Kick-off memo: top-loading precision balance

Formulation and quality-control laboratories make up recipes by mass on open benches. They need a balance that takes 5.5 kg, vessel included, reads in steps of 10 mg and works without a draught cover. We plan 4,000 a year at a factory cost of no more than €450.

**Weighing**
- The flat of the pan is at least 160 × 160 mm.
- The full load may stand as far out as the middle of any quarter of the pan. Moving 2 kg there from the centre may change the reading by 30 mg at most.
- 300 N leaned on the middle of the pan must do no lasting harm.
- Rooms are at 15 to 25 °C. After a move or a change of temperature the balance corrects its own span, with nothing put on the pan.
- Benches are out of level by up to 8 mm per metre in any direction. The user should not have to judge level by eye.

**Handling**
- Size at most 240 mm wide, 420 mm deep and 110 mm high. One person carries it, so 7 kg at most.
- The screen is at least 150 mm across the diagonal and works with gloves.
- The surfaces that catch spills first lift off without tools, each with under 10 N. They stand washing and 70% ethanol.

**It must mate with**
- our 15 V, 10 W mains adapter, plug 5.5 × 2.1 mm
- Ethernet (RJ45), RS-232 (9 pins) and two USB-C leads, all at the rear
- a USB-C memory stick, within reach of a seated user
- an M4 hook for weighing below the balance
- a cable lock with a 6 mm pin

Processes and suppliers are open.

**Design reasoning**

**What 10 mg in 5.5 kg asks for**

I set the range at 6200 g, which leaves 700 g in reserve. That is 61 N on the pan, in 620,000 steps. A strain-gauge beam is much cheaper, but reliably holds only a fraction of that resolution. I therefore balance the load with a coil in a magnet and measure the current.

Tilt matters too. On a bench 8 mm per metre out of level, 5.5 kg reads 5500 × 0.008² / 2 = 0.18 g low, or 18 steps. The balance has to level itself, not just show that it is tilted.

**Pan and screen in line**

A 150 mm screen is about 131 × 74 mm. Beside a 160 mm pan, even upright, it makes 234 mm and leaves 6 mm of the width limit for walls, frame and gaps. On a column above the pan it would leave 36 mm of height for everything below. So the screen lies on an 18° slope in front of the pan.

The 420 mm depth allows this, and the slope covers room that a long lever can use. The cell lies under the pan with its magnet forward under the crease. The main board lies at the rear wall. The measuring board is on the left and the coil's output stages are on the right, away from the voltage reference.

**A lever of 39 to 1**

The short arm is 2.5 mm and the coil sits 97.5 mm from the pivot. Full load asks 61 / 39 = 1.56 N of the coil. At 17.6 N/A that is 89 mA, set to run from −10 to 79 mA. The heat at full load is 0.079² × 57 Ω = 0.36 W. With a 10 to 1 lever the same coil needs 0.35 A and makes 7 W, most of the adapter's 10 W, inside the magnet.

The magnet is samarium-cobalt. It loses about 0.04% per kelvin, and neodymium more than twice that. A probe in its core lets the rest be corrected.

**One block of aluminium for the cell**

Guides, coupling and lever could be assembled from screwed leaf springs, but every clamped edge can creep. I cut them all from one block of 7075-T6; a pinned fork lengthens the lever to the coil. Two guides, 46 mm apart and 50 mm between hinges, keep the load receiver upright wherever the load stands. The four upper hinge strips stay open, so that they can be lapped on a test stand to trim corner error. The block stands on three seats, so the base cannot twist it.

**Correcting the span from inside**

A 2.8 kg test mass on the load receiver would take the balance past 7 kg. I hang a small one on the lever instead. 180 g at 38.5 mm counts as 180 × 38.5 / 2.5 = 2.8 kg on the pan. A gearmotor lowers a lifter by 5 mm. The weight settles after 3 mm in two ceramic vees, and the lifter sinks 2 mm further, clear of it.

**Leaning on the pan**

The pan lies on four buffers, 68 mm from the middle both ways. With full load at the middle of a quarter, the nearest one carries 61 × 45.5 / 68 = 41 N; I take 43 N. Each spring is preloaded to 47 N, so it does not yield while the pan lies evenly. If the pan rocks on two opposite buffers, the nearer one can carry over 50 N, and its spring gives a little until the others share the load.

Under overload the buffers sink 1.5 mm and land on the housing. By then each spring pushes with about 70 N, 280 N in all. In the coupling's leaf, 0.12 × 14 mm, that is 167 MPa, about a third of the alloy's yield strength.

**Spills**

The pan is a 1 mm stainless skin on a 2.5 mm stiffener with windows cut in it. Under it a stainless shield plate with gutters and lipped holes catches what runs off. Both lift off. A seal round the moving pan support would add force to the reading, so there is none. The housing has a raised collar, and the support's skirt hangs over it.

**Two motors, not four**

The cost aim decides here. Two front feet are driven, and the balance pivots on a fixed third foot at the rear. A tilt sensor on the measuring board, not in the model yet, is to steer them. Two more rear feet are screwed in clear of the bench for this, then turned down by hand until they touch. They are needed: level with a load 45 mm behind the pan's middle, the three-point base is only 18 mm wide to either side.

The feet run in M8 × 1 threads, whose lead angle of 2.5° holds them without power. Under 30 N the thread takes about 30 × 3.7 × 0.18 = 20 N mm, and the glide some 6 more. I budget 21 N mm at the motor, which is rated at 34.

**Processes at 4,000 a year**

- Base: die-cast aluminium A380. Milling it from solid would turn most of a 207 × 353 mm block into chips. In zinc the floor alone weighs 2.2 kg instead of 0.9, and one person has to carry the balance.
- Housing: injection moulded in PBT-GF30. It is drawn square to the screen, so the screen's opening and bosses need no slides; the side socket needs one.
- Pan and shield plate: laser-cut blanks, pressed and brushed. This asks for shallow skirts without undercuts.
- Cell: milled, with the lever's leaves wire-eroded.
- Magnet pot, pole piece and coil former: turned, for an even air gap.
- Hood over the cell: 1.5 mm galvanised steel, cut and bent, against draughts and stray fields.

The touch display, motors, sensors, side socket and fasteners are bought.

**Order of assembly**

1. Screw the feet into the base. Fit gears, motors, main board and weight lift.
2. Build the cell apart with magnet, coil and null sensor, and trim its corner error. Screw it down from below.
3. Add weight, hood and the other two boards.
4. Bond glass, frame and display. Screw them to the housing, and close it.
5. Fit the cone, the support with its buffers, the shield plate and the pan.

**Check against the brief**

- 5.5 kg in 10 mg steps: range 6200 g by calculation; resolution, on an open bench without a draught cover, to be tested.
- Pan flat: met, 176 × 176 mm.
- Full load off centre: 43 N against 47 N by calculation, if the pan lies evenly. An uneven pan can put over 50 N on one buffer; its spring then gives a little, and the effect on the reading is to be tested. The 30 mg corner limit is to be tested.
- 300 N on the pan: to be tested.
- Span correction and 15 to 25 °C: to be tested.
- Level: travel met. In the worst direction the feet correct 2.5 / 253, or 9.9 mm per metre. Control by the tilt sensor is to be tested.
- Size: met, 215 × 376 × 95 mm over the lock eye, and under 100 mm high with the feet run out.
- Mass: met at the 6.2 kg I specify. The parts drawn add up to about 4.9 kg, to be weighed.
- Screen: met, 176 mm diagonal. Gloved use is to be tested.
- Lift-off parts: met, 7.1 N for the pan and about 4 N for the shield plate, both in stainless 304. The epoxy between pan and stiffener is to be tested in water and ethanol.
- Power: 8 W specified, to be tested.
- Rear sockets: the base has windows for all five. The sockets come with the main board, and their fit is to be tested.
- Memory stick, M4 hook and lock: met. The right side has the USB-C socket near the front, the receiver has an M4 thread above a 10 mm port, and the eye is 8 mm.
- €450: not costed. Parts, tooling and handwork must be priced before release. The cast base, moulded housing and two-motor levelling serve it.

These weak spots stay open:
- The loose pan tips under about 27 N set 5 mm from its edge. It needs buffers further out, or a catch.
- The springs have at best 4 N in hand at full load off centre, and the usual 10% tolerance on their force can use that up. More preload would help, but the leaf's stress then has to be worked out again.
- The pan support stays screwed on and is wiped in place. Whether that is clean enough is a question for the buyer.
- Lapping the hinges is skilled handwork on every cell.
- The user still has to screw in two rear feet before levelling and turn them down after it. If the buyer, still to be asked, refuses this, they need motors too.

design.py (build123d, millimetres) builds the pieces and their assembly, and ends with product, the parts list, where each made piece names the folder of its shop programs. Its other words: bodies: what moves as one, the first standing still; joins: how the copies of a body hold; joints: a tree, each at 0 in the pose drawn; after: joints that move first; holds_by: the pair that keeps a setting, or hand, or load; loose: taken away before the rest moves; lifted: off the floor for this move; stops: copies that meet at the end of a range; couples: gears, screws, belts and cables; followers: pushed along until they touch; springs: their two ends; cables: drawn only; order: each copy with the way it comes from, and how far; show: about six seconds of the product at work; comes_out: pulls right out; in_place: wound, tied or threaded where it sits; limbs: a latch, tab or flap that bends as part of its piece; carries: the load of its use; yearly: how many are made in a year; spec: the ratings, loads, sizes and flows of such a product; tolerances: datums, sizes and fits that matter, by piece. Part 1 of 2:

FILE: design.py
"""Precision balance, 6200 g in steps of 10 mg, with force-compensation cell, built-in weight and motor levelling.

The origin lies on the bench under the middle of the pan.
"""
import math

from build123d import *


# Housing. It is drawn square to the display, the way it leaves its mould: origin on the crease, y up the slope.
SLOPE, DECK_Z, CREASE_Y = 18, 74, -115
FACE_W, FACE_L, FACE_R, TAIL_L = 212.4, 139, 8, 215
WALL, DRAFT = 2.5, 0.8
SKIRT_Z, NOSE_Z, SKIRT_DEPTH = 51, 10.5, 25.5
FACE = Location((0, CREASE_Y, DECK_Z), (SLOPE, 0, 0))
BENCH = FACE.inverse()
COLLAR_D, COLLAR_H, STUD_PITCH = 32, 3, (164, 170.5)
NOSE_SCREWS, NOSE_SEAT = [(x, -118) for x in (-91, 91)], -18
SOCKET_Y, SOCKET_Z, SOCKET_X, SOCKET_LUG = -97, -12.5, 96, 8

# Display
BAND, GLASS_T, TAPE_T, FRAME_T = 20, 2, 0.5, 2
FRAME_H = GLASS_T + TAPE_T + FRAME_T
SEAT = FRAME_H + TAPE_T
VIEW_W, VIEW_L, VIEW_Y = 154, 86, -78
PANEL_W, PANEL_L, PANEL_T, PANEL_Y = 165, 100, 5.7, -80.5
OPENING, UPSTAND, SEAL_WINDOW, SEAL_HOLE = (PANEL_W + 3, PANEL_L + 2), (PANEL_W + 6, PANEL_L + 5), (PANEL_W + 7, PANEL_L + 6), 8
FRAME_SCREWS, WELL_Z = [(x, y) for x in (-95, 95) for y in (-30, -129)], -12

# Base
BASE_W, BASE_FRONT, BASE_REAR, BASE_R = 207, -238, 115, 7
BASE_Z, RIM_Z, LIP_Z, RIM_DEPTH, BASE_DRAFT = 10, 54, 17, 22.5, 1.5
FLOOR, BASE_WALL, BOSS_Z, CAP, EYE_Y, PORT_D = 4.5, 3, 20, 7, 129, 10
TOWERS = [(x, y) for x in (-72, 72) for y in (-45, 45)]

# Pan, shield plate and overload buffers
PAN, PAN_Z, PAN_T, PAN_H, PAN_R, PAN_EDGE = 182, 95, 1, 12, 5, 3
ARCH_Z, ARCH_TOP, ARCH_FOOT = 89.5, 81, 86
SHIELD_T, SHIELD_W, SHIELD_TOP, SHIELD_RAKE = 1.2, 190, 89, 7
PLATEAU_Z, PLATEAU_W, GUTTER_ANGLE, GUTTER_R, APRON_W, APRON_Z, APRON_FOOT = 86.5, 162, 60, 3.5, 156, 74.5, 170.5
BUFFER, BUFFER_HOLE, LIP_H, OVERLOAD, RELIEF = 68, 15, 1.5, 1.5, 1.5
BUFFERS = [(x, y) for x in (-BUFFER, BUFFER) for y in (-BUFFER, BUFFER)]
STIFFENER_W, STIFFENER_T, SOCKET_D = 176, 2.5, 9
SUPPORT_Z, SUPPORT_H, SUPPORT_T, HUB_D, HUB_Z, SUPPORT_ROOT, SUPPORT_TIP, SUPPORT_PAD = 76, 8, 2.5, 53, 78.5, 34, 16, 18
# Each spring is preloaded to 47 N. With 6200 g at the middle of a quarter of the pan, the nearest one carries 43 N
SPRING_D, SPRING_WIRE, SPRING_COILS, SPRING_Z, SPRING_L, SPRING_FREE = 11, 1.4, 2.5, 80, 9.7, 12.8
CONE_D, CONE_TOP_D, CONE_LAND, CONE_SCREWS, CONE_PINS = 24, 23, 4, [(-5.5, 0), (5.5, 0)], [(-5.5, 7), (5.5, 7)]
PIN_D, PIN_SLIP, SEAL_WASHER_T, EARTH_T, EARTH_W, EARTH_AT = 3, 3.05, 1.5, 0.2, 8, TOWERS[2]

# Weighing cell, lever ratio 97.5 : 2.5
CELL_W, LAND_W, CELL_Z, CELL_TOP, CELL_REAR, POST_Y, SHELF_Y, SHELF_Z = 46, 48, 17, 67, 12, -83, -131, 25
GUIDE_T, GUIDE_WEB, NOTCH_L, NOTCH_W, GUIDE_HINGES, STRIP_W, SLOT_W = 4, 0.3, 5, 3, (-16, -66), 8, 5
LINK_Y, LINK_Z, LINK_W, LINK_T, SHORT_ARM, PIVOT_Z, LEAF_T, LEAF_L, LEAF_R = -8, 28, 14, 1.5, 2.5, 46, 0.12, 2, 0.3
PIVOT_Y, PEDESTAL_CUT, LEVER_END, LEVER_CUT = LINK_Y - SHORT_ARM, -17, -52.5, 38.5
# The lever's back is stepped down, so that its centre of gravity with fork and coil lies level with the pivot, and tilt leaves the zero alone
STEP_Y, STEP_H = -25, 6
# It stands on three points, so that the base cannot twist it; the magnet's shelf is free and carries none of the load.
CELL_SCREWS = [(-16, -76, CELL_Z), (16, -76, CELL_Z), (0, -27, 26.5)]
FORK_T, FORK_PINS, FORK_SCREW, FORK_Z = 1.5, (-23, -47), -35, 45
BRIDGE_L, BRIDGE_Z, ARM_Z, ARM_TOP, VANE_W, VANE_TOP, BEAM_Z, LEVER_PLAY = 20, 51, 33, 49, 8, 63, 60.5, 0.4
NULL_Z, NULL_SCREWS, NULL_SHIFT = 62, (-9, 9), 0.8

# Magnet system: 600 turns in 0.31 T give 17.6 N/A; the current runs from -10 mA with an empty pan to 79 mA at 6200 g
COIL_Y, POT_D, POT_BORE, POT_FLOOR, SPIGOT_D, SPIGOT_L, COVER_T = -108, 46, 34, 5, 10, 3, 3
MAGNET_D, MAGNET_H, MAGNET_SEAT, RECESS, POLE_HOLE, POLE_H, PROBE_HOLE, PROBE_L = 26, 10, 26.1, 1, 5, 7, 3.3, 12
FORMER_BORE, FORMER_PILOT, PILOT_H, COIL_ID, COIL_OD, COIL_Z, COIL_H = 27, 5, 1.3, 28.2, 33, 38, 8
MAGNET_Z, POT_TOP = SHELF_Z + POT_FLOOR - RECESS, BRIDGE_Z + FORK_T + LEVER_PLAY
POT_SCREWS = [(20 * math.cos(a), 20 * math.sin(a)) for a in map(math.radians, (135, 315))]
VANE_Y, COVER_TOP, TERMINAL_Y = BRIDGE_L / 2 + 1.5 * FORK_T, POT_TOP + COVER_T, COIL_Y - 7.5
SENSOR_T, SENSOR_FLANGE, SENSOR_SCREWS = 6.5, 3, [(9.5, -3.5), (9.5, 3.5)]

# Built-in weight: 180 g at 38.5 mm stands for 2.8 kg on the pan. It is seated level with the pivot, so that tilt acts on it as on the load
WEIGHT_Y, WEIGHT_DROP, WEIGHT_D, WEIGHT_L, JOURNAL_D, JOURNAL_L, SHOULDER, VEE_W, VEE_T = 28, 3, 28, 33, 10, 13.5, 2, 16, 3
WEIGHT_Z, LIFT, LIFT_PITCH, LIFT_Y, GUIDE_X, SLEEVE_L, FLAG_X, PLATE_T = PIVOT_Z + WEIGHT_DROP, 5, 0.5, 50, 14, 18, 25, 3
PLATE_Z, MOTOR_SCREWS, PAD_L, PAD_W, PAD_T = BOSS_Z + SLEEVE_L, [(-4.5, 0), (4.5, 0)], 26, 16, 6

# Hood over cell, magnet and weight
HOOD_T, HOOD_W, HOOD_FOOT_W, HOOD_Z, HOOD_HEM, HOOD_HOLE = 1.5, 84, 108, 68, 15, 30
HOOD_FRONT, HOOD_KNEE, HOOD_REAR, HOOD_SCREWS = -134, -101, 61.5, [(x, y) for x in (-49, 49) for y in (-110, 40)]
GROMMET_D, SIDE_GROMMET, REAR_GROMMET = 11, ((HOOD_T - HOOD_W) / 2, -90, 55), (14, HOOD_REAR - HOOD_T / 2, 54)

# Feet and levelling drives. The front feet pivot on domed glides, in greased threads: 26 N mm under 30 N, of the 52 that a drive gives
FOOT_X, FRONT_FOOT_Y, REAR_FOOT_Y, FOOT_D, SOLE_T, FOOT_TOP = 88.5, -143, 94, 32, 2, 7
FOOT_IN, FOOT_OUT, FOOT_PITCH, SPINDLE_D, SPINDLE_Z, SPINDLE_TOP = 2.5, 3.5, 1, 8, 3, 34.5
MODULE, GEAR_TEETH, PINION_TEETH, GEAR_W, GEAR_BORE, GEAR_FLAT = 0.8, 24, 14, 8, 6, 2.3
GEAR_Z, PINION_Z, PINION_W, STEPPER_Z, STEPPER_EARS = BOSS_Z + FOOT_OUT + 0.5, 25.5, 6, 35.5, [(-17.5, 8), (17.5, 8)]
# At each end of the travel a dog on foot or gear meets a pin of the base sideways, half a turn before their faces could jam
DOG_R, DOG_W, DOG_H, DOG_PIN = 8, 2, 1.25, 3
TURN_IN, TURN_OUT = 360 * FOOT_IN / FOOT_PITCH, 360 * FOOT_OUT / FOOT_PITCH
FEET = [(x, y) for y in (FRONT_FOOT_Y, REAR_FOOT_Y) for x in (-FOOT_X, FOOT_X)]
DRIVES = [Location((x, y, 0), math.copysign(45, x)) * Pos(0, MODULE * (GEAR_TEETH + PINION_TEETH) / 2 + 0.1) for x, y in FEET[:2]]

# Boards, and the rear ports: x, height above the board, window width and height
BOARD_T = 1.6
MAIN_AT, MAIN_SIZE, MAIN_HOLES = (0, 86.5), (158, 48), [(x, y) for x in (-74, -7, 74) for y in (-19, 19)]
MEASURING_AT, MEASURING_SIZE, MEASURING_HOLES = (-77, 0), (44, 68), [(x, y) for x in (-17.5, 17.5) for y in (-29.5, 29.5)]
DRIVER_AT, DRIVER_SIZE, DRIVER_HOLES = (77, 10), (44, 44), [(x, y) for x in (-17.5, 17.5) for y in (-17.5, 17.5)]
MAIN_PLUGS = {name: (x, -20) for name, x in dict(measuring=-58, left=-38, display=-20, lift=4, home=14, socket=28, right=55).items()}
MEASURING_PLUGS = {"link": (0, 29), "driver": (10, -20), "null": (-7.5, -28), "temperature": (1.5, -28), "coil": (8.5, -28)}
DRIVER_PLUGS = {"servo": (0, 17)}
BOARDS = [(MAIN_AT, MAIN_HOLES, MAIN_PLUGS), (MEASURING_AT, MEASURING_HOLES, MEASURING_PLUGS), (DRIVER_AT, DRIVER_HOLES, DRIVER_PLUGS)]
PORTS = {"jack": (-59, 6, 12, 13), "USB 1": (-39, 1.6, 13.5, 7.5), "USB 2": (-21, 1.6, 13.5, 7.5),
         "RJ45": (12, 6.8, 17.5, 15), "D-sub": (48, 6.3, 33, 14)}

UP = (Align.CENTER, Align.CENTER, Align.MIN)
DOWN = (Align.CENTER, Align.CENTER, Align.MAX)


def tan(degrees):
    return math.tan(math.radians(degrees))


def moved(points, by):
    return [(x + by[0], y + by[1]) for x, y in points]


def at_height(points, z):
    return [(x, y, z) for x, y in points]


def slope_y(z, depth):
    """Where the plane that lies so deep under the display reaches the height z."""
    return CREASE_Y + (z - DECK_Z + depth / math.cos(math.radians(SLOPE))) / tan(SLOPE)


def across(points):
    """A side view (y, z), run right across the product."""
    return Solid.extrude(Face(Wire.make_polygon([(-200, y, z) for y, z in points])), (400, 0, 0))


def peg(d, h, draft=1, mode=Mode.ADD):
    """A drafted boss or core pin, d across at its tip, which lies at the place given; it widens over h, up or down."""
    root = d / 2 + abs(h) * tan(draft)
    if h > 0:
        Cone(d / 2, root, h, align=UP, mode=mode)
    else:
        Cone(root, d / 2, -h, align=DOWN, mode=mode)


def turned(profile):
    """A solid of revolution about z from (radius, z) points."""
    with BuildPart() as part:
        with BuildSketch(Plane.XZ):
            Polygon(*profile, align=None)
        revolve(axis=Axis.Z)
    return part.part


def bent(line, t, plane, half, radius=None):
    """Sheet of thickness t along a middle line, run half to each side of the plane. Its bends have the inside radius t, or this middle radius."""
    with BuildPart() as part:
        with BuildSketch(plane):
            with BuildLine():
                FilletPolyline(*line, radius=radius or 1.5 * t)
            trace(line_width=t)
        extrude(amount=half, both=True)
    return part.part


def mirrored(half):
    return [(-x, z) for x, z in reversed(half)] + half


# ---------------------------------------------------------------- housing and display

SKIRT = [(-300, NOSE_Z), (slope_y(NOSE_Z, SKIRT_DEPTH), NOSE_Z), (slope_y(SKIRT_Z, SKIRT_DEPTH), SKIRT_Z), (200, SKIRT_Z)]


def housing_form(inset):
    """The housing's outer skin, moved in by inset, and open far below the skirt."""
    depth = 110
    grow = depth * tan(DRAFT) - inset
    deck = lambda y: (y, -y * tan(SLOPE) - inset / math.cos(math.radians(SLOPE)))
    with BuildPart() as form:
        with BuildSketch(Plane.XY.offset(-depth)):
            with Locations((0, (TAIL_L - FACE_L) / 2)):
                RectangleRounded(FACE_W + 2 * grow, TAIL_L + FACE_L + 2 * grow, FACE_R + grow)
        extrude(amount=depth + 1, taper=DRAFT)
        add(across([(-200, -SEAT - inset), (inset, -SEAT - inset), deck(inset + 0.1), deck(300), (300, 20), (-200, 20)]), mode=Mode.SUBTRACT)
    return form.part


def make_housing():
    outside, room, under = housing_form(0), housing_form(WALL), -SEAT - WALL
    with BuildPart() as housing:
        add(outside)
        deck = housing.faces().sort_by(SortBy.AREA).filter_by(lambda f: f.normal_at().Y > 0.2 and f.normal_at().Z > 0.5)[-1]
        fillet(deck.edges().filter_by(lambda e: e.center().Y > 1), 1.5)
        add(room, mode=Mode.SUBTRACT)
        add(BENCH * across([*SKIRT, (200, -100), (-300, -100)]), mode=Mode.SUBTRACT)
        with Locations(BENCH):
            # collar that keeps spills out of the pan opening
            with Locations((0, 0, DECK_Z)):
                Cone(COLLAR_D / 2 + 6, COLLAR_D / 2 + 3, COLLAR_H, align=UP)
            with Locations((0, 0, DECK_Z - WALL)):
                Cone(COLLAR_D / 2 + 5, COLLAR_D / 2 + 2, COLLAR_H, align=UP, mode=Mode.SUBTRACT)
            # studs that locate the shield plate
            with Locations((0, 0, DECK_Z)), GridLocations(*STUD_PITCH, 2, 2):
                Cone(4.5, 4.5 - 4 * tan(90 - GUTTER_ANGLE), 4, align=UP)
            with Locations((0, 0, DECK_Z - WALL)), GridLocations(*STUD_PITCH, 2, 2):
                Cone(3, 0.7, 4, align=UP, mode=Mode.SUBTRACT)
        with Locations((BENCH * Pos(0, 0, DECK_Z + COLLAR_H - WALL / 2)).position + (0, 0, -10)):
            peg(COLLAR_D - 1, 20, 2, Mode.SUBTRACT)
        with Locations(*[(BENCH * Pos(x, y, DECK_Z - WALL / 2)).position for x, y in TOWERS]):
            Cylinder(2.75, 8, mode=Mode.SUBTRACT)
        # the display's opening, with an upstand on which its frame bears
        with Locations((0, PANEL_Y, -SEAT)):
            Box(*UPSTAND, TAPE_T, align=UP)
            Box(*OPENING, 3 * WALL, mode=Mode.SUBTRACT)
        # wells for the display frame's bosses
        with Locations(*at_height(FRAME_SCREWS, WELL_Z - 2)):
            peg(10.6, under - WELL_Z + 2)
            Cylinder(1.7, 2, align=UP, mode=Mode.SUBTRACT)
        with Locations(*at_height(FRAME_SCREWS, WELL_Z)):
            peg(7, -WELL_Z, mode=Mode.SUBTRACT)
        # bosses for the nose screws and the side socket
        for places, tip in ((NOSE_SCREWS, NOSE_SEAT), ([(SOCKET_X, SOCKET_Y + s * SOCKET_LUG) for s in (-1, 1)], SOCKET_Z - 2)):
            with Locations(*at_height(places, tip)):
                peg(6.2, under - tip)
            with Locations(*at_height(places, under + 0.5)):
                peg(2.25, tip - under - 0.5, 0.5, Mode.SUBTRACT)
        with BuildSketch(Plane.YZ.offset(FACE_W / 2 - WALL - 1)):
            with Locations((SOCKET_Y, SOCKET_Z)):
                SlotOverall(9.4, 3.7, rotation=90)
        extrude(amount=2 * WALL, mode=Mode.SUBTRACT)
    return housing.part


def face_corners(top):
    """The display face from its front edge up to y = top: x, y and radius."""
    return [(-FACE_W / 2, -FACE_L, FACE_R), (FACE_W / 2, -FACE_L, FACE_R), (FACE_W / 2, top), (-FACE_W / 2, top)]


def face_outline(top):
    with BuildSketch() as outline:
        Polygon(*[corner[:2] for corner in face_corners(top)], align=None)
        fillet(outline.vertices().group_by(Axis.Y)[0], FACE_R)
    return outline.sketch


def make_display_frame():
    outline = face_outline(-0.4)
    with BuildPart() as frame:
        with BuildSketch(Plane.XY.offset(-FRAME_H)):
            add(outline)
        extrude(amount=FRAME_H, taper=DRAFT)
        add(across([(-200, FRAME_T - FRAME_H), (-BAND, FRAME_T - FRAME_H), (-BAND + 0.1, 1), (-200, 1)]), mode=Mode.SUBTRACT)
        with BuildSketch(Plane.XY.offset(-FRAME_H)):
            with Locations((0, -BAND / 2)):
                RectangleRounded(FACE_W - 2 * FRAME_T, BAND - 2 * FRAME_T, 2)
        extrude(amount=FRAME_H - FRAME_T, taper=3, mode=Mode.SUBTRACT)
        with Locations((0, PANEL_Y, -FRAME_H)):
            Box(PANEL_W + 1, PANEL_L + 1, 2 * FRAME_H, mode=Mode.SUBTRACT)
        with Locations(*at_height(FRAME_SCREWS, WELL_Z + 0.1)):
            peg(6.2, -FRAME_H - WELL_Z)
        with Locations(*at_height(FRAME_SCREWS, 0.6 - FRAME_H)):
            peg(2.25, WELL_Z + FRAME_H - 0.6, 0.5, Mode.SUBTRACT)
    return frame.part


GLASS_TOP_Y = -BAND - 0.2


def make_cover_glass():
    return extrude(face_outline(GLASS_TOP_Y), GLASS_T)


def make_glass_tape():
    """Black foam tape: it bonds the glass to frame and display, and takes up their different growth."""
    outline = face_outline(GLASS_TOP_Y)
    with BuildPart() as tape:
        with BuildSketch():
            add(outline)
            with Locations((0, VIEW_Y)):
                Rectangle(VIEW_W, VIEW_L, mode=Mode.SUBTRACT)
        extrude(amount=TAPE_T)
    return tape.part


def make_optical_bond():
    """Clear, soft resin fills the tape's window: no air lies between finger and touch sensor, and the display backs the glass."""
    return Box(VIEW_W, VIEW_L, TAPE_T, align=UP)


def make_frame_seal():
    """Closed-cell tape bonds the frame to the housing all round the display; what runs into the crease leaves it at the sides."""
    outline = face_outline(0)
    with BuildPart() as seal:
        with BuildSketch():
            add(outline)
            with Locations((0, PANEL_Y)):
                Rectangle(*SEAL_WINDOW, mode=Mode.SUBTRACT)
            with Locations(*FRAME_SCREWS):
                Circle(SEAL_HOLE / 2, mode=Mode.SUBTRACT)
        extrude(amount=TAPE_T)
    return seal.part


def make_display():
    with BuildPart() as display:
        Box(PANEL_W, PANEL_L, PANEL_T, align=DOWN)
        with Locations((0, 5, -PANEL_T)):
            Box(90, 50, 4, align=DOWN)  # its controller
    return display.part


def make_side_socket():
    """USB-C receptacle, mouth 8.34 x 2.56, moulded onto its lead."""
    reach = FACE_W / 2 - SOCKET_X
    with BuildPart() as socket:
        with Locations((-2, 0, 0)):
            Box(16, 7, 9.4)
        with Locations((0, 0, -2)):
            Box(7, 2 * SOCKET_LUG + 7, 2.5, align=DOWN)
            with GridLocations(0, 2 * SOCKET_LUG, 1, 2):
                Cylinder(1.7, 6, mode=Mode.SUBTRACT)
        with BuildSketch(Plane.YZ):
            SlotOverall(8.94, 3.16, rotation=90)
        extrude(amount=reach)
        with BuildSketch(Plane.YZ.offset(reach)):
            SlotOverall(8.34, 2.56, rotation=90)
            Rectangle(0.7, 6.7, mode=Mode.SUBTRACT)
        extrude(amount=-6.2, mode=Mode.SUBTRACT)
    return socket.part


# ---------------------------------------------------------------- base

RIM = [(-300, LIP_Z), (slope_y(LIP_Z, RIM_DEPTH), LIP_Z), (slope_y(RIM_Z, RIM_DEPTH), RIM_Z), (200, RIM_Z)]
BOARD_SCREWS = [place for at, holes, _ in BOARDS for place in moved(holes, at)]
BOSSES = BOARD_SCREWS + HOOD_SCREWS
GUIDES = [(-GUIDE_X, LIFT_Y), (GUIDE_X, LIFT_Y)]
STEPPER_POSTS = [tuple((drive * Pos(ear)).position)[:2] for drive in DRIVES for ear in STEPPER_EARS]
KEEPERS = [tuple(drive.position)[:2] for drive in DRIVES]  # posts that keep the pinions on their shafts
NOSE_SEATS = [FACE * Pos(x, y, NOSE_SEAT) for x, y in NOSE_SCREWS]
EYE_HOLE = (0, EYE_Y - 8)


def dog_pins(turn, z):
    """Where the pins stand that the front feet's dogs meet after this turn."""
    beside = math.copysign(math.degrees(math.asin((DOG_W + DOG_PIN) / 2 / DOG_R)), turn)
    return [(Location((x, y, z), turn + beside) * Pos(0, DOG_R)).position for x, y in FEET[:2]]


def base_form(inset, floor):
    """The tub's outer skin, moved in by inset, from the height floor up to the rim's highest level."""
    with BuildPart() as form:
        with BuildSketch():
            RectangleRounded(BASE_W - 2 * inset, BASE_REAR - BASE_FRONT - 2 * inset, BASE_R - inset)
        extrude(amount=RIM_Z - floor, taper=BASE_DRAFT)
        fillet(form.edges().group_by(Axis.Z)[-1], 1.5)
    return Location((0, (BASE_FRONT + BASE_REAR) / 2, RIM_Z), (0, 180, 0)) * form.part


def nose_post(seat, d, below):
    """An upright cone, cut off parallel to the display so far below a nose seat."""
    x, y, z = seat.position
    cone = Solid.make_cone(d / 2 + 1, d / 2, 20, Plane((x, y + 1.5, BASE_Z)))
    return cone.split(Plane(seat * Pos(0, 0, -below)), Keep.BOTTOM)


def make_base(machined=True):
    outside, room, floor = base_form(0, BASE_Z), base_form(BASE_WALL, BASE_Z + FLOOR), BASE_Z + FLOOR
    with BuildPart() as base:
        add(outside)
        add(room, mode=Mode.SUBTRACT)
        add(across([*RIM, (200, 100), (-300, 100)]), mode=Mode.SUBTRACT)
        # bosses and hollow posts, rails that close the hood below, and ribs that carry the cell
        pads = [(x, y, z if machined else z + 0.5) for x, y, z in CELL_SCREWS]
        for places, d, top in ((BOSSES, 6.4, BOSS_Z), (GUIDES, 7.5, BOSS_Z), (FEET, 13, BOSS_Z), (TOWERS, 10, DECK_Z - WALL), (STEPPER_POSTS, 9, STEPPER_Z),
                               (KEEPERS, 6.4, PINION_Z - 0.5), *(([pad[:2]], 13, pad[2]) for pad in pads)):
            with Locations(*at_height(places, top)):
                peg(d, floor - top, 2 if top > BOSS_Z else 3)
        with BuildSketch(Plane.XY.offset(floor)):
            with Locations((0, (HOOD_FRONT + HOOD_REAR) / 2)), GridLocations(HOOD_W + 6, 0, 2, 1):
                RectangleRounded(4, HOOD_REAR - HOOD_FRONT, 1.5)
        extrude(amount=BOSS_Z - floor, taper=3)
        fillet([edge for face in base.faces().filter_by_position(Axis.Z, floor - 0.01, floor + 0.01).filter_by(Plane.XY) for hole in face.inner_wires() for edge in hole.edges()], 0.8)
        with BuildSketch(Plane.XY.offset(floor)):
            with Locations(*[(0, y) for _, y, _ in CELL_SCREWS[1:]]):
                Rectangle(HOOD_W + 6, 5)
        extrude(amount=1.2, taper=5)
        for places, d, top in ((TOWERS, 5, DECK_Z - WALL - CAP), (STEPPER_POSTS, 4.6, STEPPER_Z - CAP), (FEET, 5.6, BOSS_Z), *(([(x, y)], 8.4, z - 4) for x, y, z in CELL_SCREWS)):
            with Locations(*at_height(places, top)):
                peg(d, BASE_Z - top, 2 if top > BOSS_Z else 3, Mode.SUBTRACT)
        # the towers' long core pins run on through their caps, and are held in both halves of the die
        with Locations(*at_height(TOWERS, DECK_Z - WALL)):
            peg(2.5, -CAP, 2, Mode.SUBTRACT)
        # pins for the dogs, and the port for weighing below the balance
        with Locations(*dog_pins(TURN_IN, BASE_Z - DOG_H)):
            peg(DOG_PIN, DOG_H, 2)
        with Locations(*dog_pins(-TURN_OUT, BOSS_Z)):
            peg(DOG_PIN, floor - BOSS_Z, 2)
        with Locations((0, 0, floor)):
            peg(PORT_D, -FLOOR, 1.5, Mode.SUBTRACT)
        for seat in NOSE_SEATS:
            add(nose_post(seat, 14, 0))
            add(nose_post(seat, 9, 3), mode=Mode.SUBTRACT)
        # the fixed third point on which it pivots while it levels
        with Locations((0, REAR_FOOT_Y, SOLE_T)):
            peg(15, BASE_Z - SOLE_T, 3)
        with Locations((0, REAR_FOOT_Y, SOLE_T + 3)):
            peg(9, floor - SOLE_T - 3, 3, Mode.SUBTRACT)
        # eye for a cable lock
        with BuildSketch(Plane.XY.offset(floor)):
            with Locations((0, EYE_Y - 10)):
                RectangleRounded(20, 20, 6)
        extrude(amount=-FLOOR, taper=3)
        with Locations((*EYE_HOLE, floor)):
            peg(8, -FLOOR, 5, Mode.SUBTRACT)
        # windows for the rear ports
        with BuildSketch(Plane.XZ.offset(-BASE_REAR - 1)):
            for x, z, w, h in PORTS.values():
                with Locations((x, BOSS_Z + BOARD_T + z)):
                    RectangleRounded(w + 0.6, h + 0.6, 1.8)
        extrude(amount=BASE_WALL + 2.5, taper=4, mode=Mode.SUBTRACT)
        if machined:
            with Locations(*at_height(BOSSES + GUIDES, BOSS_Z)):
                Hole(1.5, 6)
                Hole(1.25, 7.5)
            for places, d, top, depth in ((FEET, SPINDLE_D, BOSS_Z, 11), (TOWERS, 4, DECK_Z - WALL, CAP), (STEPPER_POSTS, 4, STEPPER_Z, CAP)):
                with Locations(*at_height(places, top)):
                    Hole(d / 2, depth)
            with Locations(*CELL_SCREWS):
                Hole(2.15, 5)
            with Locations(*NOSE_SEATS):
                Hole(1.8, 3.5)
    return base.part


# ---------------------------------------------------------------- pan, shield plate and support

def pan_form(inset, depth):
    """The drawn pan's outer skin, moved in by inset, from its top at z = 0 down to depth."""
    with BuildPart() as form:
        with BuildSketch(Plane.XY.offset(-depth)):
            RectangleRounded(PAN - 2 * inset, PAN - 2 * inset, PAN_R - inset)
        extrude(amount=depth - inset)
        fillet(form.edges().group_by(Axis.Z)[-1], PAN_EDGE - inset)
    return form.part


def make_pan():
    outside, room = pan_form(0, PAN_H), pan_form(PAN_T, PAN_H)
    with BuildPart() as pan:
        add(outside)
        add(room, mode=Mode.SUBTRACT)
        # all four skirts are arched, so that it fits either way round
        for plane in (Plane.XZ, Plane.YZ):
            with BuildSketch(plane) as arch:
                Polygon(*mirrored([(ARCH_TOP, ARCH_Z - PAN_Z), (ARCH_FOOT, -PAN_H)])[::-1], align=None)
                fillet(arch.vertices().group_by(Axis.Y)[-1], 4)
            extrude(amount=PAN, both=True, mode=Mode.SUBTRACT)
    return pan.part


def make_pan_stiffener():
    """It fills the pan's flat, to which it is bonded with conductive epoxy; its four holes find the buffers' cones from 3 mm aside."""
    with BuildPart() as stiffener:
        with BuildSketch():
            RectangleRounded(STIFFENER_W, STIFFENER_W, 4)
            with BuildSketch(mode=Mode.PRIVATE) as window:
                Polygon((26, 0), (74, -46), (74, 46), align=None)
                fillet(window.vertices(), 5)
            with PolarLocations(0, 4):
                add(window.sketch, mode=Mode.SUBTRACT)
            with Locations(*BUFFERS):
                Circle(SOCKET_D / 2, mode=Mode.SUBTRACT)
        extrude(amount=STIFFENER_T)
    return stiffener.part


GUTTER_Z, KNEE = DECK_Z + SHIELD_T / 2, (PLATEAU_W / 2 - 0.35, PLATEAU_Z - SHIELD_T / 2)
SHIELD_LINE = [KNEE, (KNEE[0] + (KNEE[1] - GUTTER_Z) / tan(GUTTER_ANGLE), GUTTER_Z), ((SHIELD_W - SHIELD_T) / 2, GUTTER_Z), ((SHIELD_W - SHIELD_T) / 2, SHIELD_TOP)]
APRON_LINE = [((PAN - SHIELD_T) / 2, KNEE[1]), ((PAN - SHIELD_T) / 2, APRON_Z)]


SHIELD_RADII = [GUTTER_R, GUTTER_R, 1.5 * SHIELD_T, 1.5 * SHIELD_T, GUTTER_R, GUTTER_R]
LIP_R = BUFFER_HOLE / 2 + 0.9
LIP_LINE = [(0, KNEE[1] + LIP_H), (LIP_R, KNEE[1] + LIP_H), (LIP_R + LIP_H, KNEE[1]), (LIP_R + LIP_H + 1, KNEE[1])]


def make_shield_plate(pierced=True):
    section = bent(mirrored(SHIELD_LINE), SHIELD_T, Plane.XZ, PAN / 2, SHIELD_RADII)
    aprons = bent(mirrored(APRON_LINE), SHIELD_T, Plane.YZ, APRON_FOOT / 2)
    heel = GUTTER_Z + GUTTER_R
    with BuildPart() as lip:
        with BuildSketch(Plane.XZ):
            with BuildLine():
                FilletPolyline(*LIP_LINE, radius=1.5 * SHIELD_T)
            trace(line_width=SHIELD_T)
        revolve(axis=Axis.Z)
    with BuildPart() as shield:
        with BuildSketch(Plane.XZ):
            Polygon(*mirrored([(APRON_W / 2, PLATEAU_Z + 1), (APRON_W / 2, PLATEAU_Z - 2 * SHIELD_T), (APRON_FOOT / 2, APRON_Z)])[::-1], align=None)
        extrude(amount=PAN, both=True)
        add(aprons, mode=Mode.INTERSECT)
        with BuildPart():
            add(section)
            with Locations((0, 0, PLATEAU_Z)), GridLocations(0, PAN, 1, 2):
                Box(APRON_W + 2 * RELIEF, 4 * RELIEF, 10, mode=Mode.SUBTRACT)  # reliefs beside the aprons
            with BuildSketch(Plane.YZ) as wall:
                Polygon(*mirrored([(PAN / 2 - SHIELD_RAKE, SHIELD_TOP), (PAN / 2, heel + 1), (PAN / 2, heel)])[::-1], align=None)
                fillet(wall.vertices().group_by(Axis.Y)[-1], 3)
            side = extrude(amount=SHIELD_W, both=True, mode=Mode.PRIVATE)
            with Locations((0, 0, heel)), GridLocations(SHIELD_W, 0, 2, 1):
                ends = Box(4 * SHIELD_T, PAN, 20, align=UP, mode=Mode.PRIVATE)
            add(ends - side, mode=Mode.SUBTRACT)
        # raised lips keep spills out of the buffers' holes
        with Locations(*BUFFERS):
            Hole(LIP_LINE[-1][0] - 0.1)
            add(lip.part)
            if pierced:
                Hole(BUFFER_HOLE / 2)
    return shield.part


EARTH_H, EARTH_R, EARTH_HOLE = PLATEAU_Z - SHIELD_T - DECK_Z - SEAL_WASHER_T, 5 * EARTH_T, 4.3
EARTH_LINE = [(-5, EARTH_T / 2), (7, EARTH_T / 2), (27, EARTH_H - EARTH_T / 2), (31, EARTH_H - EARTH_T / 2)]


def make_earth_spring():
    """Held by a screw of the housing, it presses on the shield plate from below with 0.6 N and earths it to the base."""
    strip = bent(EARTH_LINE, EARTH_T, Plane.YZ, EARTH_W / 2, EARTH_R + EARTH_T / 2)
    with BuildPart() as spring:
        add(strip)
        Hole(EARTH_HOLE / 2)
    return spring.part


REACH = BUFFER * math.sqrt(2)
SUPPORT_STEP, PAD_Z, HEAD_Z = REACH - 8, SPRING_Z - SUPPORT_T, HUB_Z + SUPPORT_T


def support_arm(start, end, inset):
    half = lambda r: (SUPPORT_ROOT + (SUPPORT_TIP - SUPPORT_ROOT) * r / REACH) / 2 - inset
    return [(start, -half(start)), (end, -half(end)), (end, half(end)), (start, half(start))]


def make_pan_support(machined=True):
    """A cross with its ribs below and a skirt over the housing's collar: it sheds spills and has no pocket under the shield's holes."""
    hub, under, over, skirt = HUB_Z - SUPPORT_Z, PAD_Z - SUPPORT_Z, SPRING_Z - SUPPORT_Z, HUB_D / 2 - SUPPORT_T
    steps = turned([(0, hub), (skirt - 0.3, hub), (skirt, 0), (SUPPORT_STEP, 0), (SUPPORT_STEP + 0.2, under), (2 * REACH, under), (2 * REACH, over),
                    (SUPPORT_STEP + 0.3, over), (SUPPORT_STEP, SUPPORT_H), (0, SUPPORT_H)])
    with BuildPart() as support:
        with BuildSketch():
            with PolarLocations(0, 4, 45):
                Polygon(*support_arm(HUB_D / 2 - 7, REACH, 0), align=None)
        with BuildSketch():
            Circle(HUB_D / 2)
            with Locations(*BUFFERS):
                RectangleRounded(SUPPORT_PAD, SUPPORT_PAD, 4)
        extrude(amount=SUPPORT_H, taper=2)
        add(steps, mode=Mode.INTERSECT)
        with BuildSketch() as pockets:
            with PolarLocations(0, 4, 45):
                Polygon(*support_arm(HUB_D / 2, SUPPORT_STEP - SUPPORT_T, SUPPORT_T), align=None)
            fillet(pockets.vertices(), 2)
        extrude(amount=SUPPORT_H - SUPPORT_T, taper=4, mode=Mode.SUBTRACT)
        with Locations(*at_height(BUFFERS, SUPPORT_H)):
            peg(7, over - SUPPORT_H, 2)
        with Locations(*at_height(CONE_SCREWS, HEAD_Z - SUPPORT_Z)):
            peg(8.8, SUPPORT_Z + SUPPORT_H - HEAD_Z, 3, Mode.SUBTRACT)
        level = lambda z: support.faces().filter_by(Plane.XY).filter_by_position(Axis.Z, z - 0.01, z + 0.01)
        roots = [edge for z in (hub, SUPPORT_H - SUPPORT_T, HEAD_Z - SUPPORT_Z) for edge in level(z).edges()]
        fillet(roots + [edge for pad in level(over) for edge in pad.inner_wires().edges()], 0.5)
        if machined:
            for places, d in ((BUFFERS, 5.3), (CONE_SCREWS, 4.5), (CONE_PINS, PIN_SLIP)):
                with Locations(*places):
                    Hole(d / 2)
    return support.part


CONE_H = HUB_Z - CELL_TOP
CONE_PROFILE = [(CONE_TOP_D / 2, CONE_H), (CONE_D / 2, CONE_LAND), (CONE_D / 2, 0)]


def make_pan_cone():
    """Two pins are pressed through it and square the pan support to the cell."""
    blank = turned([(0, CONE_H), *CONE_PROFILE, (0, 0)])
    with BuildPart() as cone:
        add(blank)
        with Locations(*CONE_SCREWS):
            Hole(2.25)
        with Locations(*CONE_PINS):
            Hole(PIN_D / 2)
    return cone.part


BUFFER_TOP = PAN_Z - PAN_T - STIFFENER_T


def make_buffer():
    """Under overload its tip lands on the deck; the conductive plastic drains the pan's charge."""
    tip, clip, collar, point = DECK_Z + OVERLOAD, PAD_Z - 0.7, SPRING_Z + SPRING_L, PAN_Z - PAN_T - 0.1
    return turned([(0, tip), (2.1, tip), (2.5, tip + 0.4), (2.5, clip), (2, clip), (2, clip + 0.9), (2.5, clip + 0.9), (2.5, collar), (6.25, collar + 0.05),
                   (6.25, BUFFER_TOP - 0.05), (SOCKET_D / 2 - 0.25, BUFFER_TOP), (1.25, point), (0, point)])


def tube(outside, inside, length):
    with BuildPart() as part:
        Cylinder(outside / 2, length, align=UP)
        Hole(inside / 2)
    return part.part


# ---------------------------------------------------------------- weighing cell

CELL_OUTLINE = [(CELL_REAR, CELL_Z), (CELL_REAR, CELL_TOP), (POST_Y, CELL_TOP), (POST_Y, SHELF_Z), (SHELF_Y, SHELF_Z), (SHELF_Y, CELL_Z)]
UPPER_CUT, LOWER_CUT = CELL_TOP - GUIDE_T - SLOT_W / 2, CELL_Z + GUIDE_T + SLOT_W / 2
# Milled slots part the guides and the lever from the fixed part; one in each flank narrows the coupling.
NOSE_Y, BETWEEN = LINK_Y + LINK_T / 2 + 1, (LINK_Y + PIVOT_Y) / 2
SLOTS = [((NOSE_Y, UPPER_CUT), (GUIDE_HINGES[1] - 1, UPPER_CUT)), ((PIVOT_Y - 1, LOWER_CUT), (GUIDE_HINGES[1] - 1, LOWER_CUT)),
         ((PEDESTAL_CUT, LEVER_CUT), (LEVER_END, LEVER_CUT)), ((LEVER_END, LEVER_CUT), (LEVER_END, UPPER_CUT)), ((PEDESTAL_CUT, LEVER_CUT), (PEDESTAL_CUT, PIVOT_Z)),
         *[((LEVER_END, z), (STEP_Y, z)) for z in (UPPER_CUT - STEP_H / 2, UPPER_CUT - STEP_H)], ((STEP_Y, UPPER_CUT - STEP_H), (STEP_Y, UPPER_CUT))]
LINK_SLOT = ((BETWEEN + SLOT_W / 2, LINK_Z - LEAF_L / 2), (BETWEEN + SLOT_W / 2, PIVOT_Z + LEAF_L / 2))
# Pockets from above and below leave of the pivot and of each guide hinge a strip at either flank: front, rear, face, floor.
POCKET_W, POCKET_R, POCKET_L = CELL_W - 2 * STRIP_W, 5, 12
POCKETS = [(BETWEEN - POCKET_L, BETWEEN, CELL_TOP, PIVOT_Z - 1.5), (CELL_SCREWS[2][1] - 10, BETWEEN, CELL_Z, CELL_SCREWS[2][2]),
           *[(GUIDE_HINGES[1] - POCKET_L / 2, GUIDE_HINGES[1] + POCKET_L / 2, face, floor) for face, floor in ((CELL_TOP, CELL_TOP - 5), (CELL_Z, CELL_Z + 5))]]


def leaf(y, z, side):
    """One face of an upright leaf hinge at (y, z), drawn upward."""
    return [(y + side * out / 2, z + up * LEAF_L / 2) for out, up in ((LINK_T, -1), (LEAF_T, -1), (LEAF_T, 1), (LINK_T, 1))]


# Three eroded windows leave the coupling, with a leaf at each end, and the leaf on which the lever stands.
WINDOWS = [[(NOSE_Y + 1, LINK_Z - LEAF_L / 2), *leaf(LINK_Y, LINK_Z, 1)[1:], *leaf(LINK_Y, PIVOT_Z, 1)[:3], (NOSE_Y, PIVOT_Z + LEAF_L / 2), (NOSE_Y, UPPER_CUT - 1), (NOSE_Y + 1, UPPER_CUT - 1)],
           [(LINK_Y - LINK_T / 2, LOWER_CUT), *leaf(LINK_Y, LINK_Z, -1), *leaf(LINK_Y, PIVOT_Z, -1)[:3], *leaf(PIVOT_Y, PIVOT_Z, 1)[2::-1], (PIVOT_Y + LINK_T / 2, LOWER_CUT)],
           [(PEDESTAL_CUT + 1.5, PIVOT_Z - LEAF_L / 2), *leaf(PIVOT_Y, PIVOT_Z, -1)[1:3], (PEDESTAL_CUT + 1.5, PIVOT_Z + LEAF_L / 2)]]
# Each guide hinge is the leaf between two milled notches. The four upper strips lie open: they are lapped under test to trim the corner load.
GUIDE_LEVELS = (CELL_Z + GUIDE_T / 2, CELL_TOP - GUIDE_T / 2)
NOTCHES = [(y, z, side) for z in GUIDE_LEVELS for y in GUIDE_HINGES for side in (-1, 1)]


def flanks(*ys):
    """Places on the lever's two lands, each with its z outward."""
    return [Location((s * LAND_W / 2, y, FORK_Z), (0, s * 90, 0)) for s in (-1, 1) for y in ys]


NULL_PLACES = [Location((x, POST_Y, NULL_Z), (90, 0, 0)) for x in NULL_SCREWS]


def make_cell_block():
    with BuildPart() as block:
        with BuildSketch(Plane.YZ) as profile:
            Polygon(*CELL_OUTLINE, align=None)
            for start, end in SLOTS:
                SlotArc(Edge.make_line(start, end), SLOT_W, mode=Mode.SUBTRACT)
            with Locations(*[(y, z + side * (GUIDE_WEB + NOTCH_W) / 2) for y, z, side in NOTCHES]):
                SlotOverall(NOTCH_L, NOTCH_W, mode=Mode.SUBTRACT)
            for points in WINDOWS:
                with BuildSketch(mode=Mode.SUBTRACT) as window:
                    Polygon(*points, align=None)
                    fillet(window.vertices(), LEAF_R)
        extrude(amount=CELL_W / 2, both=True)
        # the lever's lands stand proud, so that the fork touches nothing else
        with BuildSketch(Plane.YZ):
            add(profile.sketch_local)
            with Locations((LEVER_END, LEVER_CUT)):
                Rectangle(PEDESTAL_CUT - LEVER_END, UPPER_CUT - LEVER_CUT, align=Align.MIN, mode=Mode.INTERSECT)
        extrude(amount=LAND_W / 2, both=True)
        with BuildSketch(Plane.YZ.offset(LINK_W / 2), Plane.YZ.offset(-LINK_W / 2 - CELL_W)):
            SlotArc(Edge.make_line(*LINK_SLOT), SLOT_W)
        extrude(amount=CELL_W, mode=Mode.SUBTRACT)
        for front, rear, face, floor in POCKETS:
            with BuildSketch(Plane.XY.offset(face)):
                with Locations((0, (front + rear) / 2)):
                    RectangleRounded(POCKET_W, rear - front, POCKET_R)
            extrude(amount=floor - face, mode=Mode.SUBTRACT)
        # the thread under the receiver takes a hook for weighing below the balance
        with Locations(*[Location(p, (180, 0, 0)) for p in (*CELL_SCREWS, (0, 0, CELL_Z))], *at_height(CONE_SCREWS, CELL_TOP)):
            Hole(2, 9.5)
            Hole(1.65, 11)
        for places, d in ((flanks(*FORK_PINS), PIN_D), (at_height(CONE_PINS, CELL_TOP), PIN_SLIP)):
            with Locations(*places):
                Hole(d / 2, 7)
        with Locations(flanks(FORK_SCREW)[0]):
            Hole(2.15)
        with Locations(*NULL_PLACES):
            Hole(1.5, 6)
            Hole(1.25, 7.5)
        with Locations((0, COIL_Y, SHELF_Z)):
            Hole(SPIGOT_D / 2)
            with Locations(*POT_SCREWS):
                Hole(1.5)
    return block.part


VEE = JOURNAL_D / math.sqrt(2)  # from the weight's axis down to the root of a square vee
FORK_OUT = LAND_W / 2 + FORK_T
FORK_LINE = [(FORK_OUT - FORK_T / 2, BRIDGE_Z + FORK_T / 2), (FORK_OUT - FORK_T / 2, ARM_Z)]
VANE_LINE = [(0, BRIDGE_Z + FORK_T / 2), (VANE_Y, BRIDGE_Z + FORK_T / 2), (VANE_Y, VANE_TOP)]
SLIT = (4.5, 1.5)


def fork_arm():
    """Side view (y, z) of an arm below its bend, with a notch that clears the built-in weight."""
    front, rear, root = COIL_Y - BRIDGE_L / 2, COIL_Y + BRIDGE_L / 2, PIVOT_Z - VEE - 1.5
    with BuildSketch() as arm:
        Polygon((front, ARM_Z + 8), (FORK_PINS[1], ARM_Z), (WEIGHT_Y + 10, ARM_Z), (WEIGHT_Y + 10, root + 10), (WEIGHT_Y, root),
                (WEIGHT_Y - ARM_TOP + root, ARM_TOP), (rear, ARM_TOP), (rear, BRIDGE_Z - FORK_T), (front, BRIDGE_Z - FORK_T), align=None)
        fillet(arm.vertices().filter_by(lambda v: v.Y < ARM_TOP - 1), 1.5)
        with Locations((FORK_SCREW, FORK_Z)):
            Circle(2.25, mode=Mode.SUBTRACT)
    return arm.sketch


def make_lever_fork():
    """It lengthens the block's lever both ways: forward to coil and slit vane, backward to the weight's seats. Two pins a side place it."""
    arm, at_coil = fork_arm(), Pos(0, COIL_Y)
    bridge = bent(mirrored([FORK_LINE[0], (FORK_LINE[0][0], ARM_TOP)]), FORK_T, Plane.XZ, BRIDGE_L / 2)
    vane = bent(VANE_LINE, FORK_T, Plane.YZ, VANE_W / 2)
    with BuildPart() as fork:
        add([at_coil * bridge, at_coil * vane])
        with BuildSketch(Plane.YZ.offset(LAND_W / 2), Plane.YZ.offset(-FORK_OUT)):
            add(arm)
        extrude(amount=FORK_T, dir=(1, 0, 0))
        with Locations(*flanks(*FORK_PINS)):
            Hole(PIN_D / 2)
        with Locations((0, COIL_Y, BRIDGE_Z)):
            Hole(FORMER_PILOT / 2)
        with Locations((0, COIL_Y + VANE_Y, BEAM_Z)):
            Box(SLIT[0], FORK_T, SLIT[1], mode=Mode.SUBTRACT)
    return fork.part


def make_weight_seat(stock=0):
    """A lapped ceramic vee, bonded to an arm of the fork. Its origin is the seated weight's axis."""
    low, high, root = ARM_Z - PIVOT_Z, -1.5, stock * math.sqrt(2) - VEE
    with BuildPart() as seat:
        with BuildSketch() as side:
            Polygon(*mirrored([(0.75, root - 1), (0.75, root + 0.75), (high - root, high), (VEE_W / 2, high), (VEE_W / 2, low)])[::-1], align=None)
            fillet(side.vertices().filter_by(lambda v: abs(v.X) > VEE_W / 2 - 0.1 or v.Y < root), 0.6)
        extrude(amount=VEE_T)
    return seat.part


POT_H, POT_SLOT_W, POT_SLOT_H = POT_TOP - SHELF_Z, BRIDGE_L + 2, FORK_T + 2 * LEVER_PLAY
POT_OUTSIDE = [(SPIGOT_D / 2 - 0.5, -SPIGOT_L), (SPIGOT_D / 2 - 0.03, 0.5 - SPIGOT_L), (SPIGOT_D / 2 - 0.03, 0), (POT_D / 2, 0), (POT_D / 2, POT_H)]
POT_INSIDE = [(POT_BORE / 2, POT_H), (POT_BORE / 2, POT_FLOOR), (MAGNET_SEAT / 2, POT_FLOOR), (MAGNET_SEAT / 2, POT_FLOOR - RECESS)]


def make_magnet_pot():
    """The floor of its slot and the cover stop the lever."""
    blank = turned([(PROBE_HOLE / 2, -SPIGOT_L), *POT_OUTSIDE, *POT_INSIDE, (PROBE_HOLE / 2, POT_FLOOR - RECESS)])
    with BuildPart() as pot:
        add(blank)
        with Locations((0, 0, POT_H)):
            Box(2 * POT_D, POT_SLOT_W, POT_SLOT_H, align=DOWN, mode=Mode.SUBTRACT)
        with Locations(*POT_SCREWS):
            Hole(1.7)
    return pot.part


def make_magnet():
    """The temperature probe sits in its core."""
    return tube(MAGNET_D, PROBE_HOLE, MAGNET_H)


def make_pole_piece():
    """A sleeve centres it on the magnet while the glue cures."""
    return tube(MAGNET_D, POLE_HOLE, POLE_H)


FORMER_H, FORMER_TOP, PILOT_R = BRIDGE_Z - COIL_Z + 1, 4, FORMER_PILOT / 2 - 0.015


def make_coil_former():
    """Its pilot centres it in the fork, and so in the air gap."""
    bore, groove, rim, ceiling, top = FORMER_BORE / 2, COIL_ID / 2, COIL_OD / 2, FORMER_H - FORMER_TOP, FORMER_H + PILOT_H
    return turned([(bore, 0), (rim, 0), (rim, 1), (groove, 1), (groove, 1 + COIL_H), (rim, 1 + COIL_H), (rim, FORMER_H), (PILOT_R, FORMER_H), (PILOT_R, top),
                   (1.5, top), (1.5, ceiling), (bore, ceiling)])


def make_coil():
    return tube(COIL_OD, COIL_ID, COIL_H)


def make_magnet_cover():
    with BuildPart() as cover:
        with BuildSketch():
            Circle(POT_D / 2)
            Circle(4.3, mode=Mode.SUBTRACT)
            with Locations((0, VANE_Y - 0.75), (0, -VANE_Y - 1)):  # vane and feed ribbons
                RectangleRounded(VANE_W + 2, 5, 1, mode=Mode.SUBTRACT)
            with Locations(*POT_SCREWS):
                Circle(1.7, mode=Mode.SUBTRACT)
        extrude(amount=COVER_T)
    return cover.part


def make_null_sensor():
    """It reaches from the block's front over the vane. Its slots let the null be set midway between the lever's stops."""
    vane = COIL_Y + VANE_Y - POST_Y
    with BuildPart() as sensor:
        with BuildSketch(Plane.XZ):
            Rectangle(28, 8)
            with Locations(*[(x, 0) for x in NULL_SCREWS]):
                SlotCenterToCenter(2 * NULL_SHIFT, 3.2, rotation=90, mode=Mode.SUBTRACT)
        extrude(amount=SENSOR_FLANGE)
        Box(9, 6 - vane, 8, align=(Align.CENTER, Align.MAX, Align.CENTER))
        with Locations((0, vane, VANE_TOP + 1.5 - NULL_Z)):
            Box(9, 3.5, 8, align=DOWN, mode=Mode.SUBTRACT)
    return sensor.part

def make_home_sensor():
    """Its beam crosses the slot along y, above the origin."""
    with BuildPart() as sensor:
        with Locations((5, 0, 0)):
            Box(16, 14, SENSOR_FLANGE, align=UP)
        with Locations((1.7, 0, 0)):
            Box(9.4, 14, SENSOR_T, align=UP)
        Box(10, 3.5, SENSOR_T, align=UP, mode=Mode.SUBTRACT)
        with Locations(*SENSOR_SCREWS):
            Hole(1.6)
    return sensor.part


HOOD_LINE = [((HOOD_W - HOOD_T) / 2, HOOD_Z + HOOD_T / 2), ((HOOD_W - HOOD_T) / 2, BOSS_Z + HOOD_T / 2), (HOOD_FOOT_W / 2, BOSS_Z + HOOD_T / 2)]


HOOD_BROW = (HOOD_FRONT + HOOD_T / 2, HOOD_LINE[0][1] - (HOOD_KNEE - HOOD_FRONT - HOOD_T / 2) * tan(SLOPE))
HOOD_SPINE = [(HOOD_BROW[0], HOOD_HEM), HOOD_BROW, (HOOD_KNEE, HOOD_LINE[0][1]), (HOOD_REAR - HOOD_T / 2, HOOD_LINE[0][1]), (HOOD_REAR - HOOD_T / 2, HOOD_HEM)]
# The end walls fit between the side walls; all four are relieved where their bends meet.
FLAP_W, NECK_W, NECK_Y, NECK_Z = HOOD_W - 2 * HOOD_T - 1, HOOD_W - 4 * HOOD_T - 1, HOOD_KNEE - 3, HOOD_Z - 3 * HOOD_T
WALL_TOP = HOOD_Z - 2 * HOOD_T
HOOD_WALL = [(HOOD_REAR, WALL_TOP), (HOOD_REAR - 5, WALL_TOP), (HOOD_REAR - 5, 100), (HOOD_KNEE + 3, 100), (HOOD_KNEE + 3, WALL_TOP),
             (HOOD_FRONT + (WALL_TOP - HOOD_BROW[1]) / tan(SLOPE), WALL_TOP), (HOOD_FRONT, HOOD_BROW[1])]
GROMMETS = [Location(SIDE_GROMMET, (0, 90, 0)), Location(REAR_GROMMET, (90, 0, 0))]


def make_cell_hood():
    """A closed steel box against draughts, the display's heat and stray fields. Its nose follows the housing."""
    section = bent(mirrored(HOOD_LINE), HOOD_T, Plane.XZ, -HOOD_FRONT)
    spine = bent(HOOD_SPINE, HOOD_T, Plane.YZ, FLAP_W / 2)
    with BuildPart() as hood:
        add(section)
        add(across([(HOOD_FRONT, 0), (HOOD_REAR, 0), *HOOD_WALL]), mode=Mode.INTERSECT)
        with BuildPart():
            add(spine)
            with Locations((0, NECK_Y, NECK_Z)), GridLocations(NECK_W + 4, 0, 2, 1):
                Box(4, 200, 10, align=(Align.CENTER, Align.MIN, Align.MIN), mode=Mode.SUBTRACT)
        Hole(HOOD_HOLE / 2)
        with Locations(*HOOD_SCREWS):
            Hole(2)
        with Locations(*GROMMETS):
            Cylinder(GROMMET_D / 2, 2 * HOOD_T, mode=Mode.SUBTRACT)
    return hood.part


# ---------------------------------------------------------------- built-in weight and its lift

WEIGHT_END = [(JOURNAL_D / 2 - 0.5, WEIGHT_L / 2 + JOURNAL_L), (JOURNAL_D / 2, WEIGHT_L / 2 + JOURNAL_L - 0.5), (JOURNAL_D / 2, WEIGHT_L / 2 + SHOULDER),
              (JOURNAL_D / 2 + SHOULDER, WEIGHT_L / 2), (WEIGHT_D / 2 - 1, WEIGHT_L / 2), (WEIGHT_D / 2, WEIGHT_L / 2 - 1)]


def make_weight():
    """Its conical shoulders centre it in the lifter, so that it lies clear of it on the fork."""
    end = WEIGHT_END[0][1]
    return turned([(0, end), *WEIGHT_END, *[(r, -z) for r, z in reversed(WEIGHT_END)], (0, -end)])


def make_weight_pad():
    return Box(PAD_L, PAD_W, PAD_T, align=DOWN)


LIFTER_Z, LIFTER_T, NUT_H, GUIDE_BORE = BOSS_Z + LIFT, 2.5, 8, 6.1
FLAG_EYE, EYE_D = PLATE_Z + PLATE_T + SENSOR_T / 2 - 0.3 - LIFTER_Z, 2


def make_lifter(machined=True):
    """Origin under the lead screw. Two vee cheeks carry the weight.
    The home sensor sees through the flag's eye 0.7 before the upper stop, and over its top 0.7 before the lower one."""
    weight_y, root, cheek_x, slot = WEIGHT_Y - LIFT_Y, WEIGHT_Z - VEE - LIFTER_Z, WEIGHT_L / 2 + SHOULDER + 1.5, JOURNAL_D / 2 + 1.2
    with BuildPart() as lifter:
        with BuildSketch():
            with Locations((0, -12.5)):
                RectangleRounded(2 * cheek_x + 6, 41, 2)
            with Locations((FLAG_X - 5, 0)):
                RectangleRounded(20, 10, 2)
        extrude(amount=LIFTER_T, taper=1)
        with BuildSketch(Plane.XY.offset(LIFTER_T)):
            with Locations((-cheek_x, weight_y), (cheek_x, weight_y)):
                Rectangle(3.2, 20)
        extrude(amount=root + VEE + 3 - LIFTER_T, taper=0.7)
        add(across([(weight_y + y, root + z) for y, z in [(0, 0), *mirrored([(slot + 0.2, 12), (slot, slot)])]]), mode=Mode.SUBTRACT)
        with BuildSketch(Plane.XY.offset(LIFTER_T)):
            with Locations((FLAG_X, 0)):
                Rectangle(7, 2.2)
        extrude(amount=FLAG_EYE + LIFT - 0.4 - LIFTER_T, taper=0.7)
        with Locations((0, 0, NUT_H)):
            peg(7, LIFTER_T - NUT_H)
            Cylinder(1.5 if machined else 1.2, NUT_H, align=DOWN, mode=Mode.SUBTRACT)
        with Locations((-GUIDE_X, 0, SLEEVE_L - LIFT), (GUIDE_X, 0, SLEEVE_L - LIFT)):
            peg(10.4, LIFTER_T + LIFT - SLEEVE_L)
            peg(5, LIFT - SLEEVE_L, 0.5, Mode.SUBTRACT)
            if machined:
                Hole(GUIDE_BORE / 2)
        if machined:
            with Locations(Location((FLAG_X, 0, FLAG_EYE), (90, 0, 0))):
                Hole(EYE_D / 2)
    return lifter.part


def make_motor_plate():
    with BuildPart() as plate:
        with BuildSketch():
            with Locations((9.5, 1)):
                RectangleRounded(59, 16, 2)
            Circle(2.1, mode=Mode.SUBTRACT)
            with Locations(*MOTOR_SCREWS):
                Circle(0.9, mode=Mode.SUBTRACT)
            with GridLocations(2 * GUIDE_X, 0, 2, 1):
                Circle(1.7, mode=Mode.SUBTRACT)
            with Locations((FLAG_X, 0)):
                RectangleRounded(9, 4, 1, mode=Mode.SUBTRACT)
                with Locations(*SENSOR_SCREWS):
                    Circle(1.5, mode=Mode.SUBTRACT)
        extrude(amount=PLATE_T)
    return plate.part
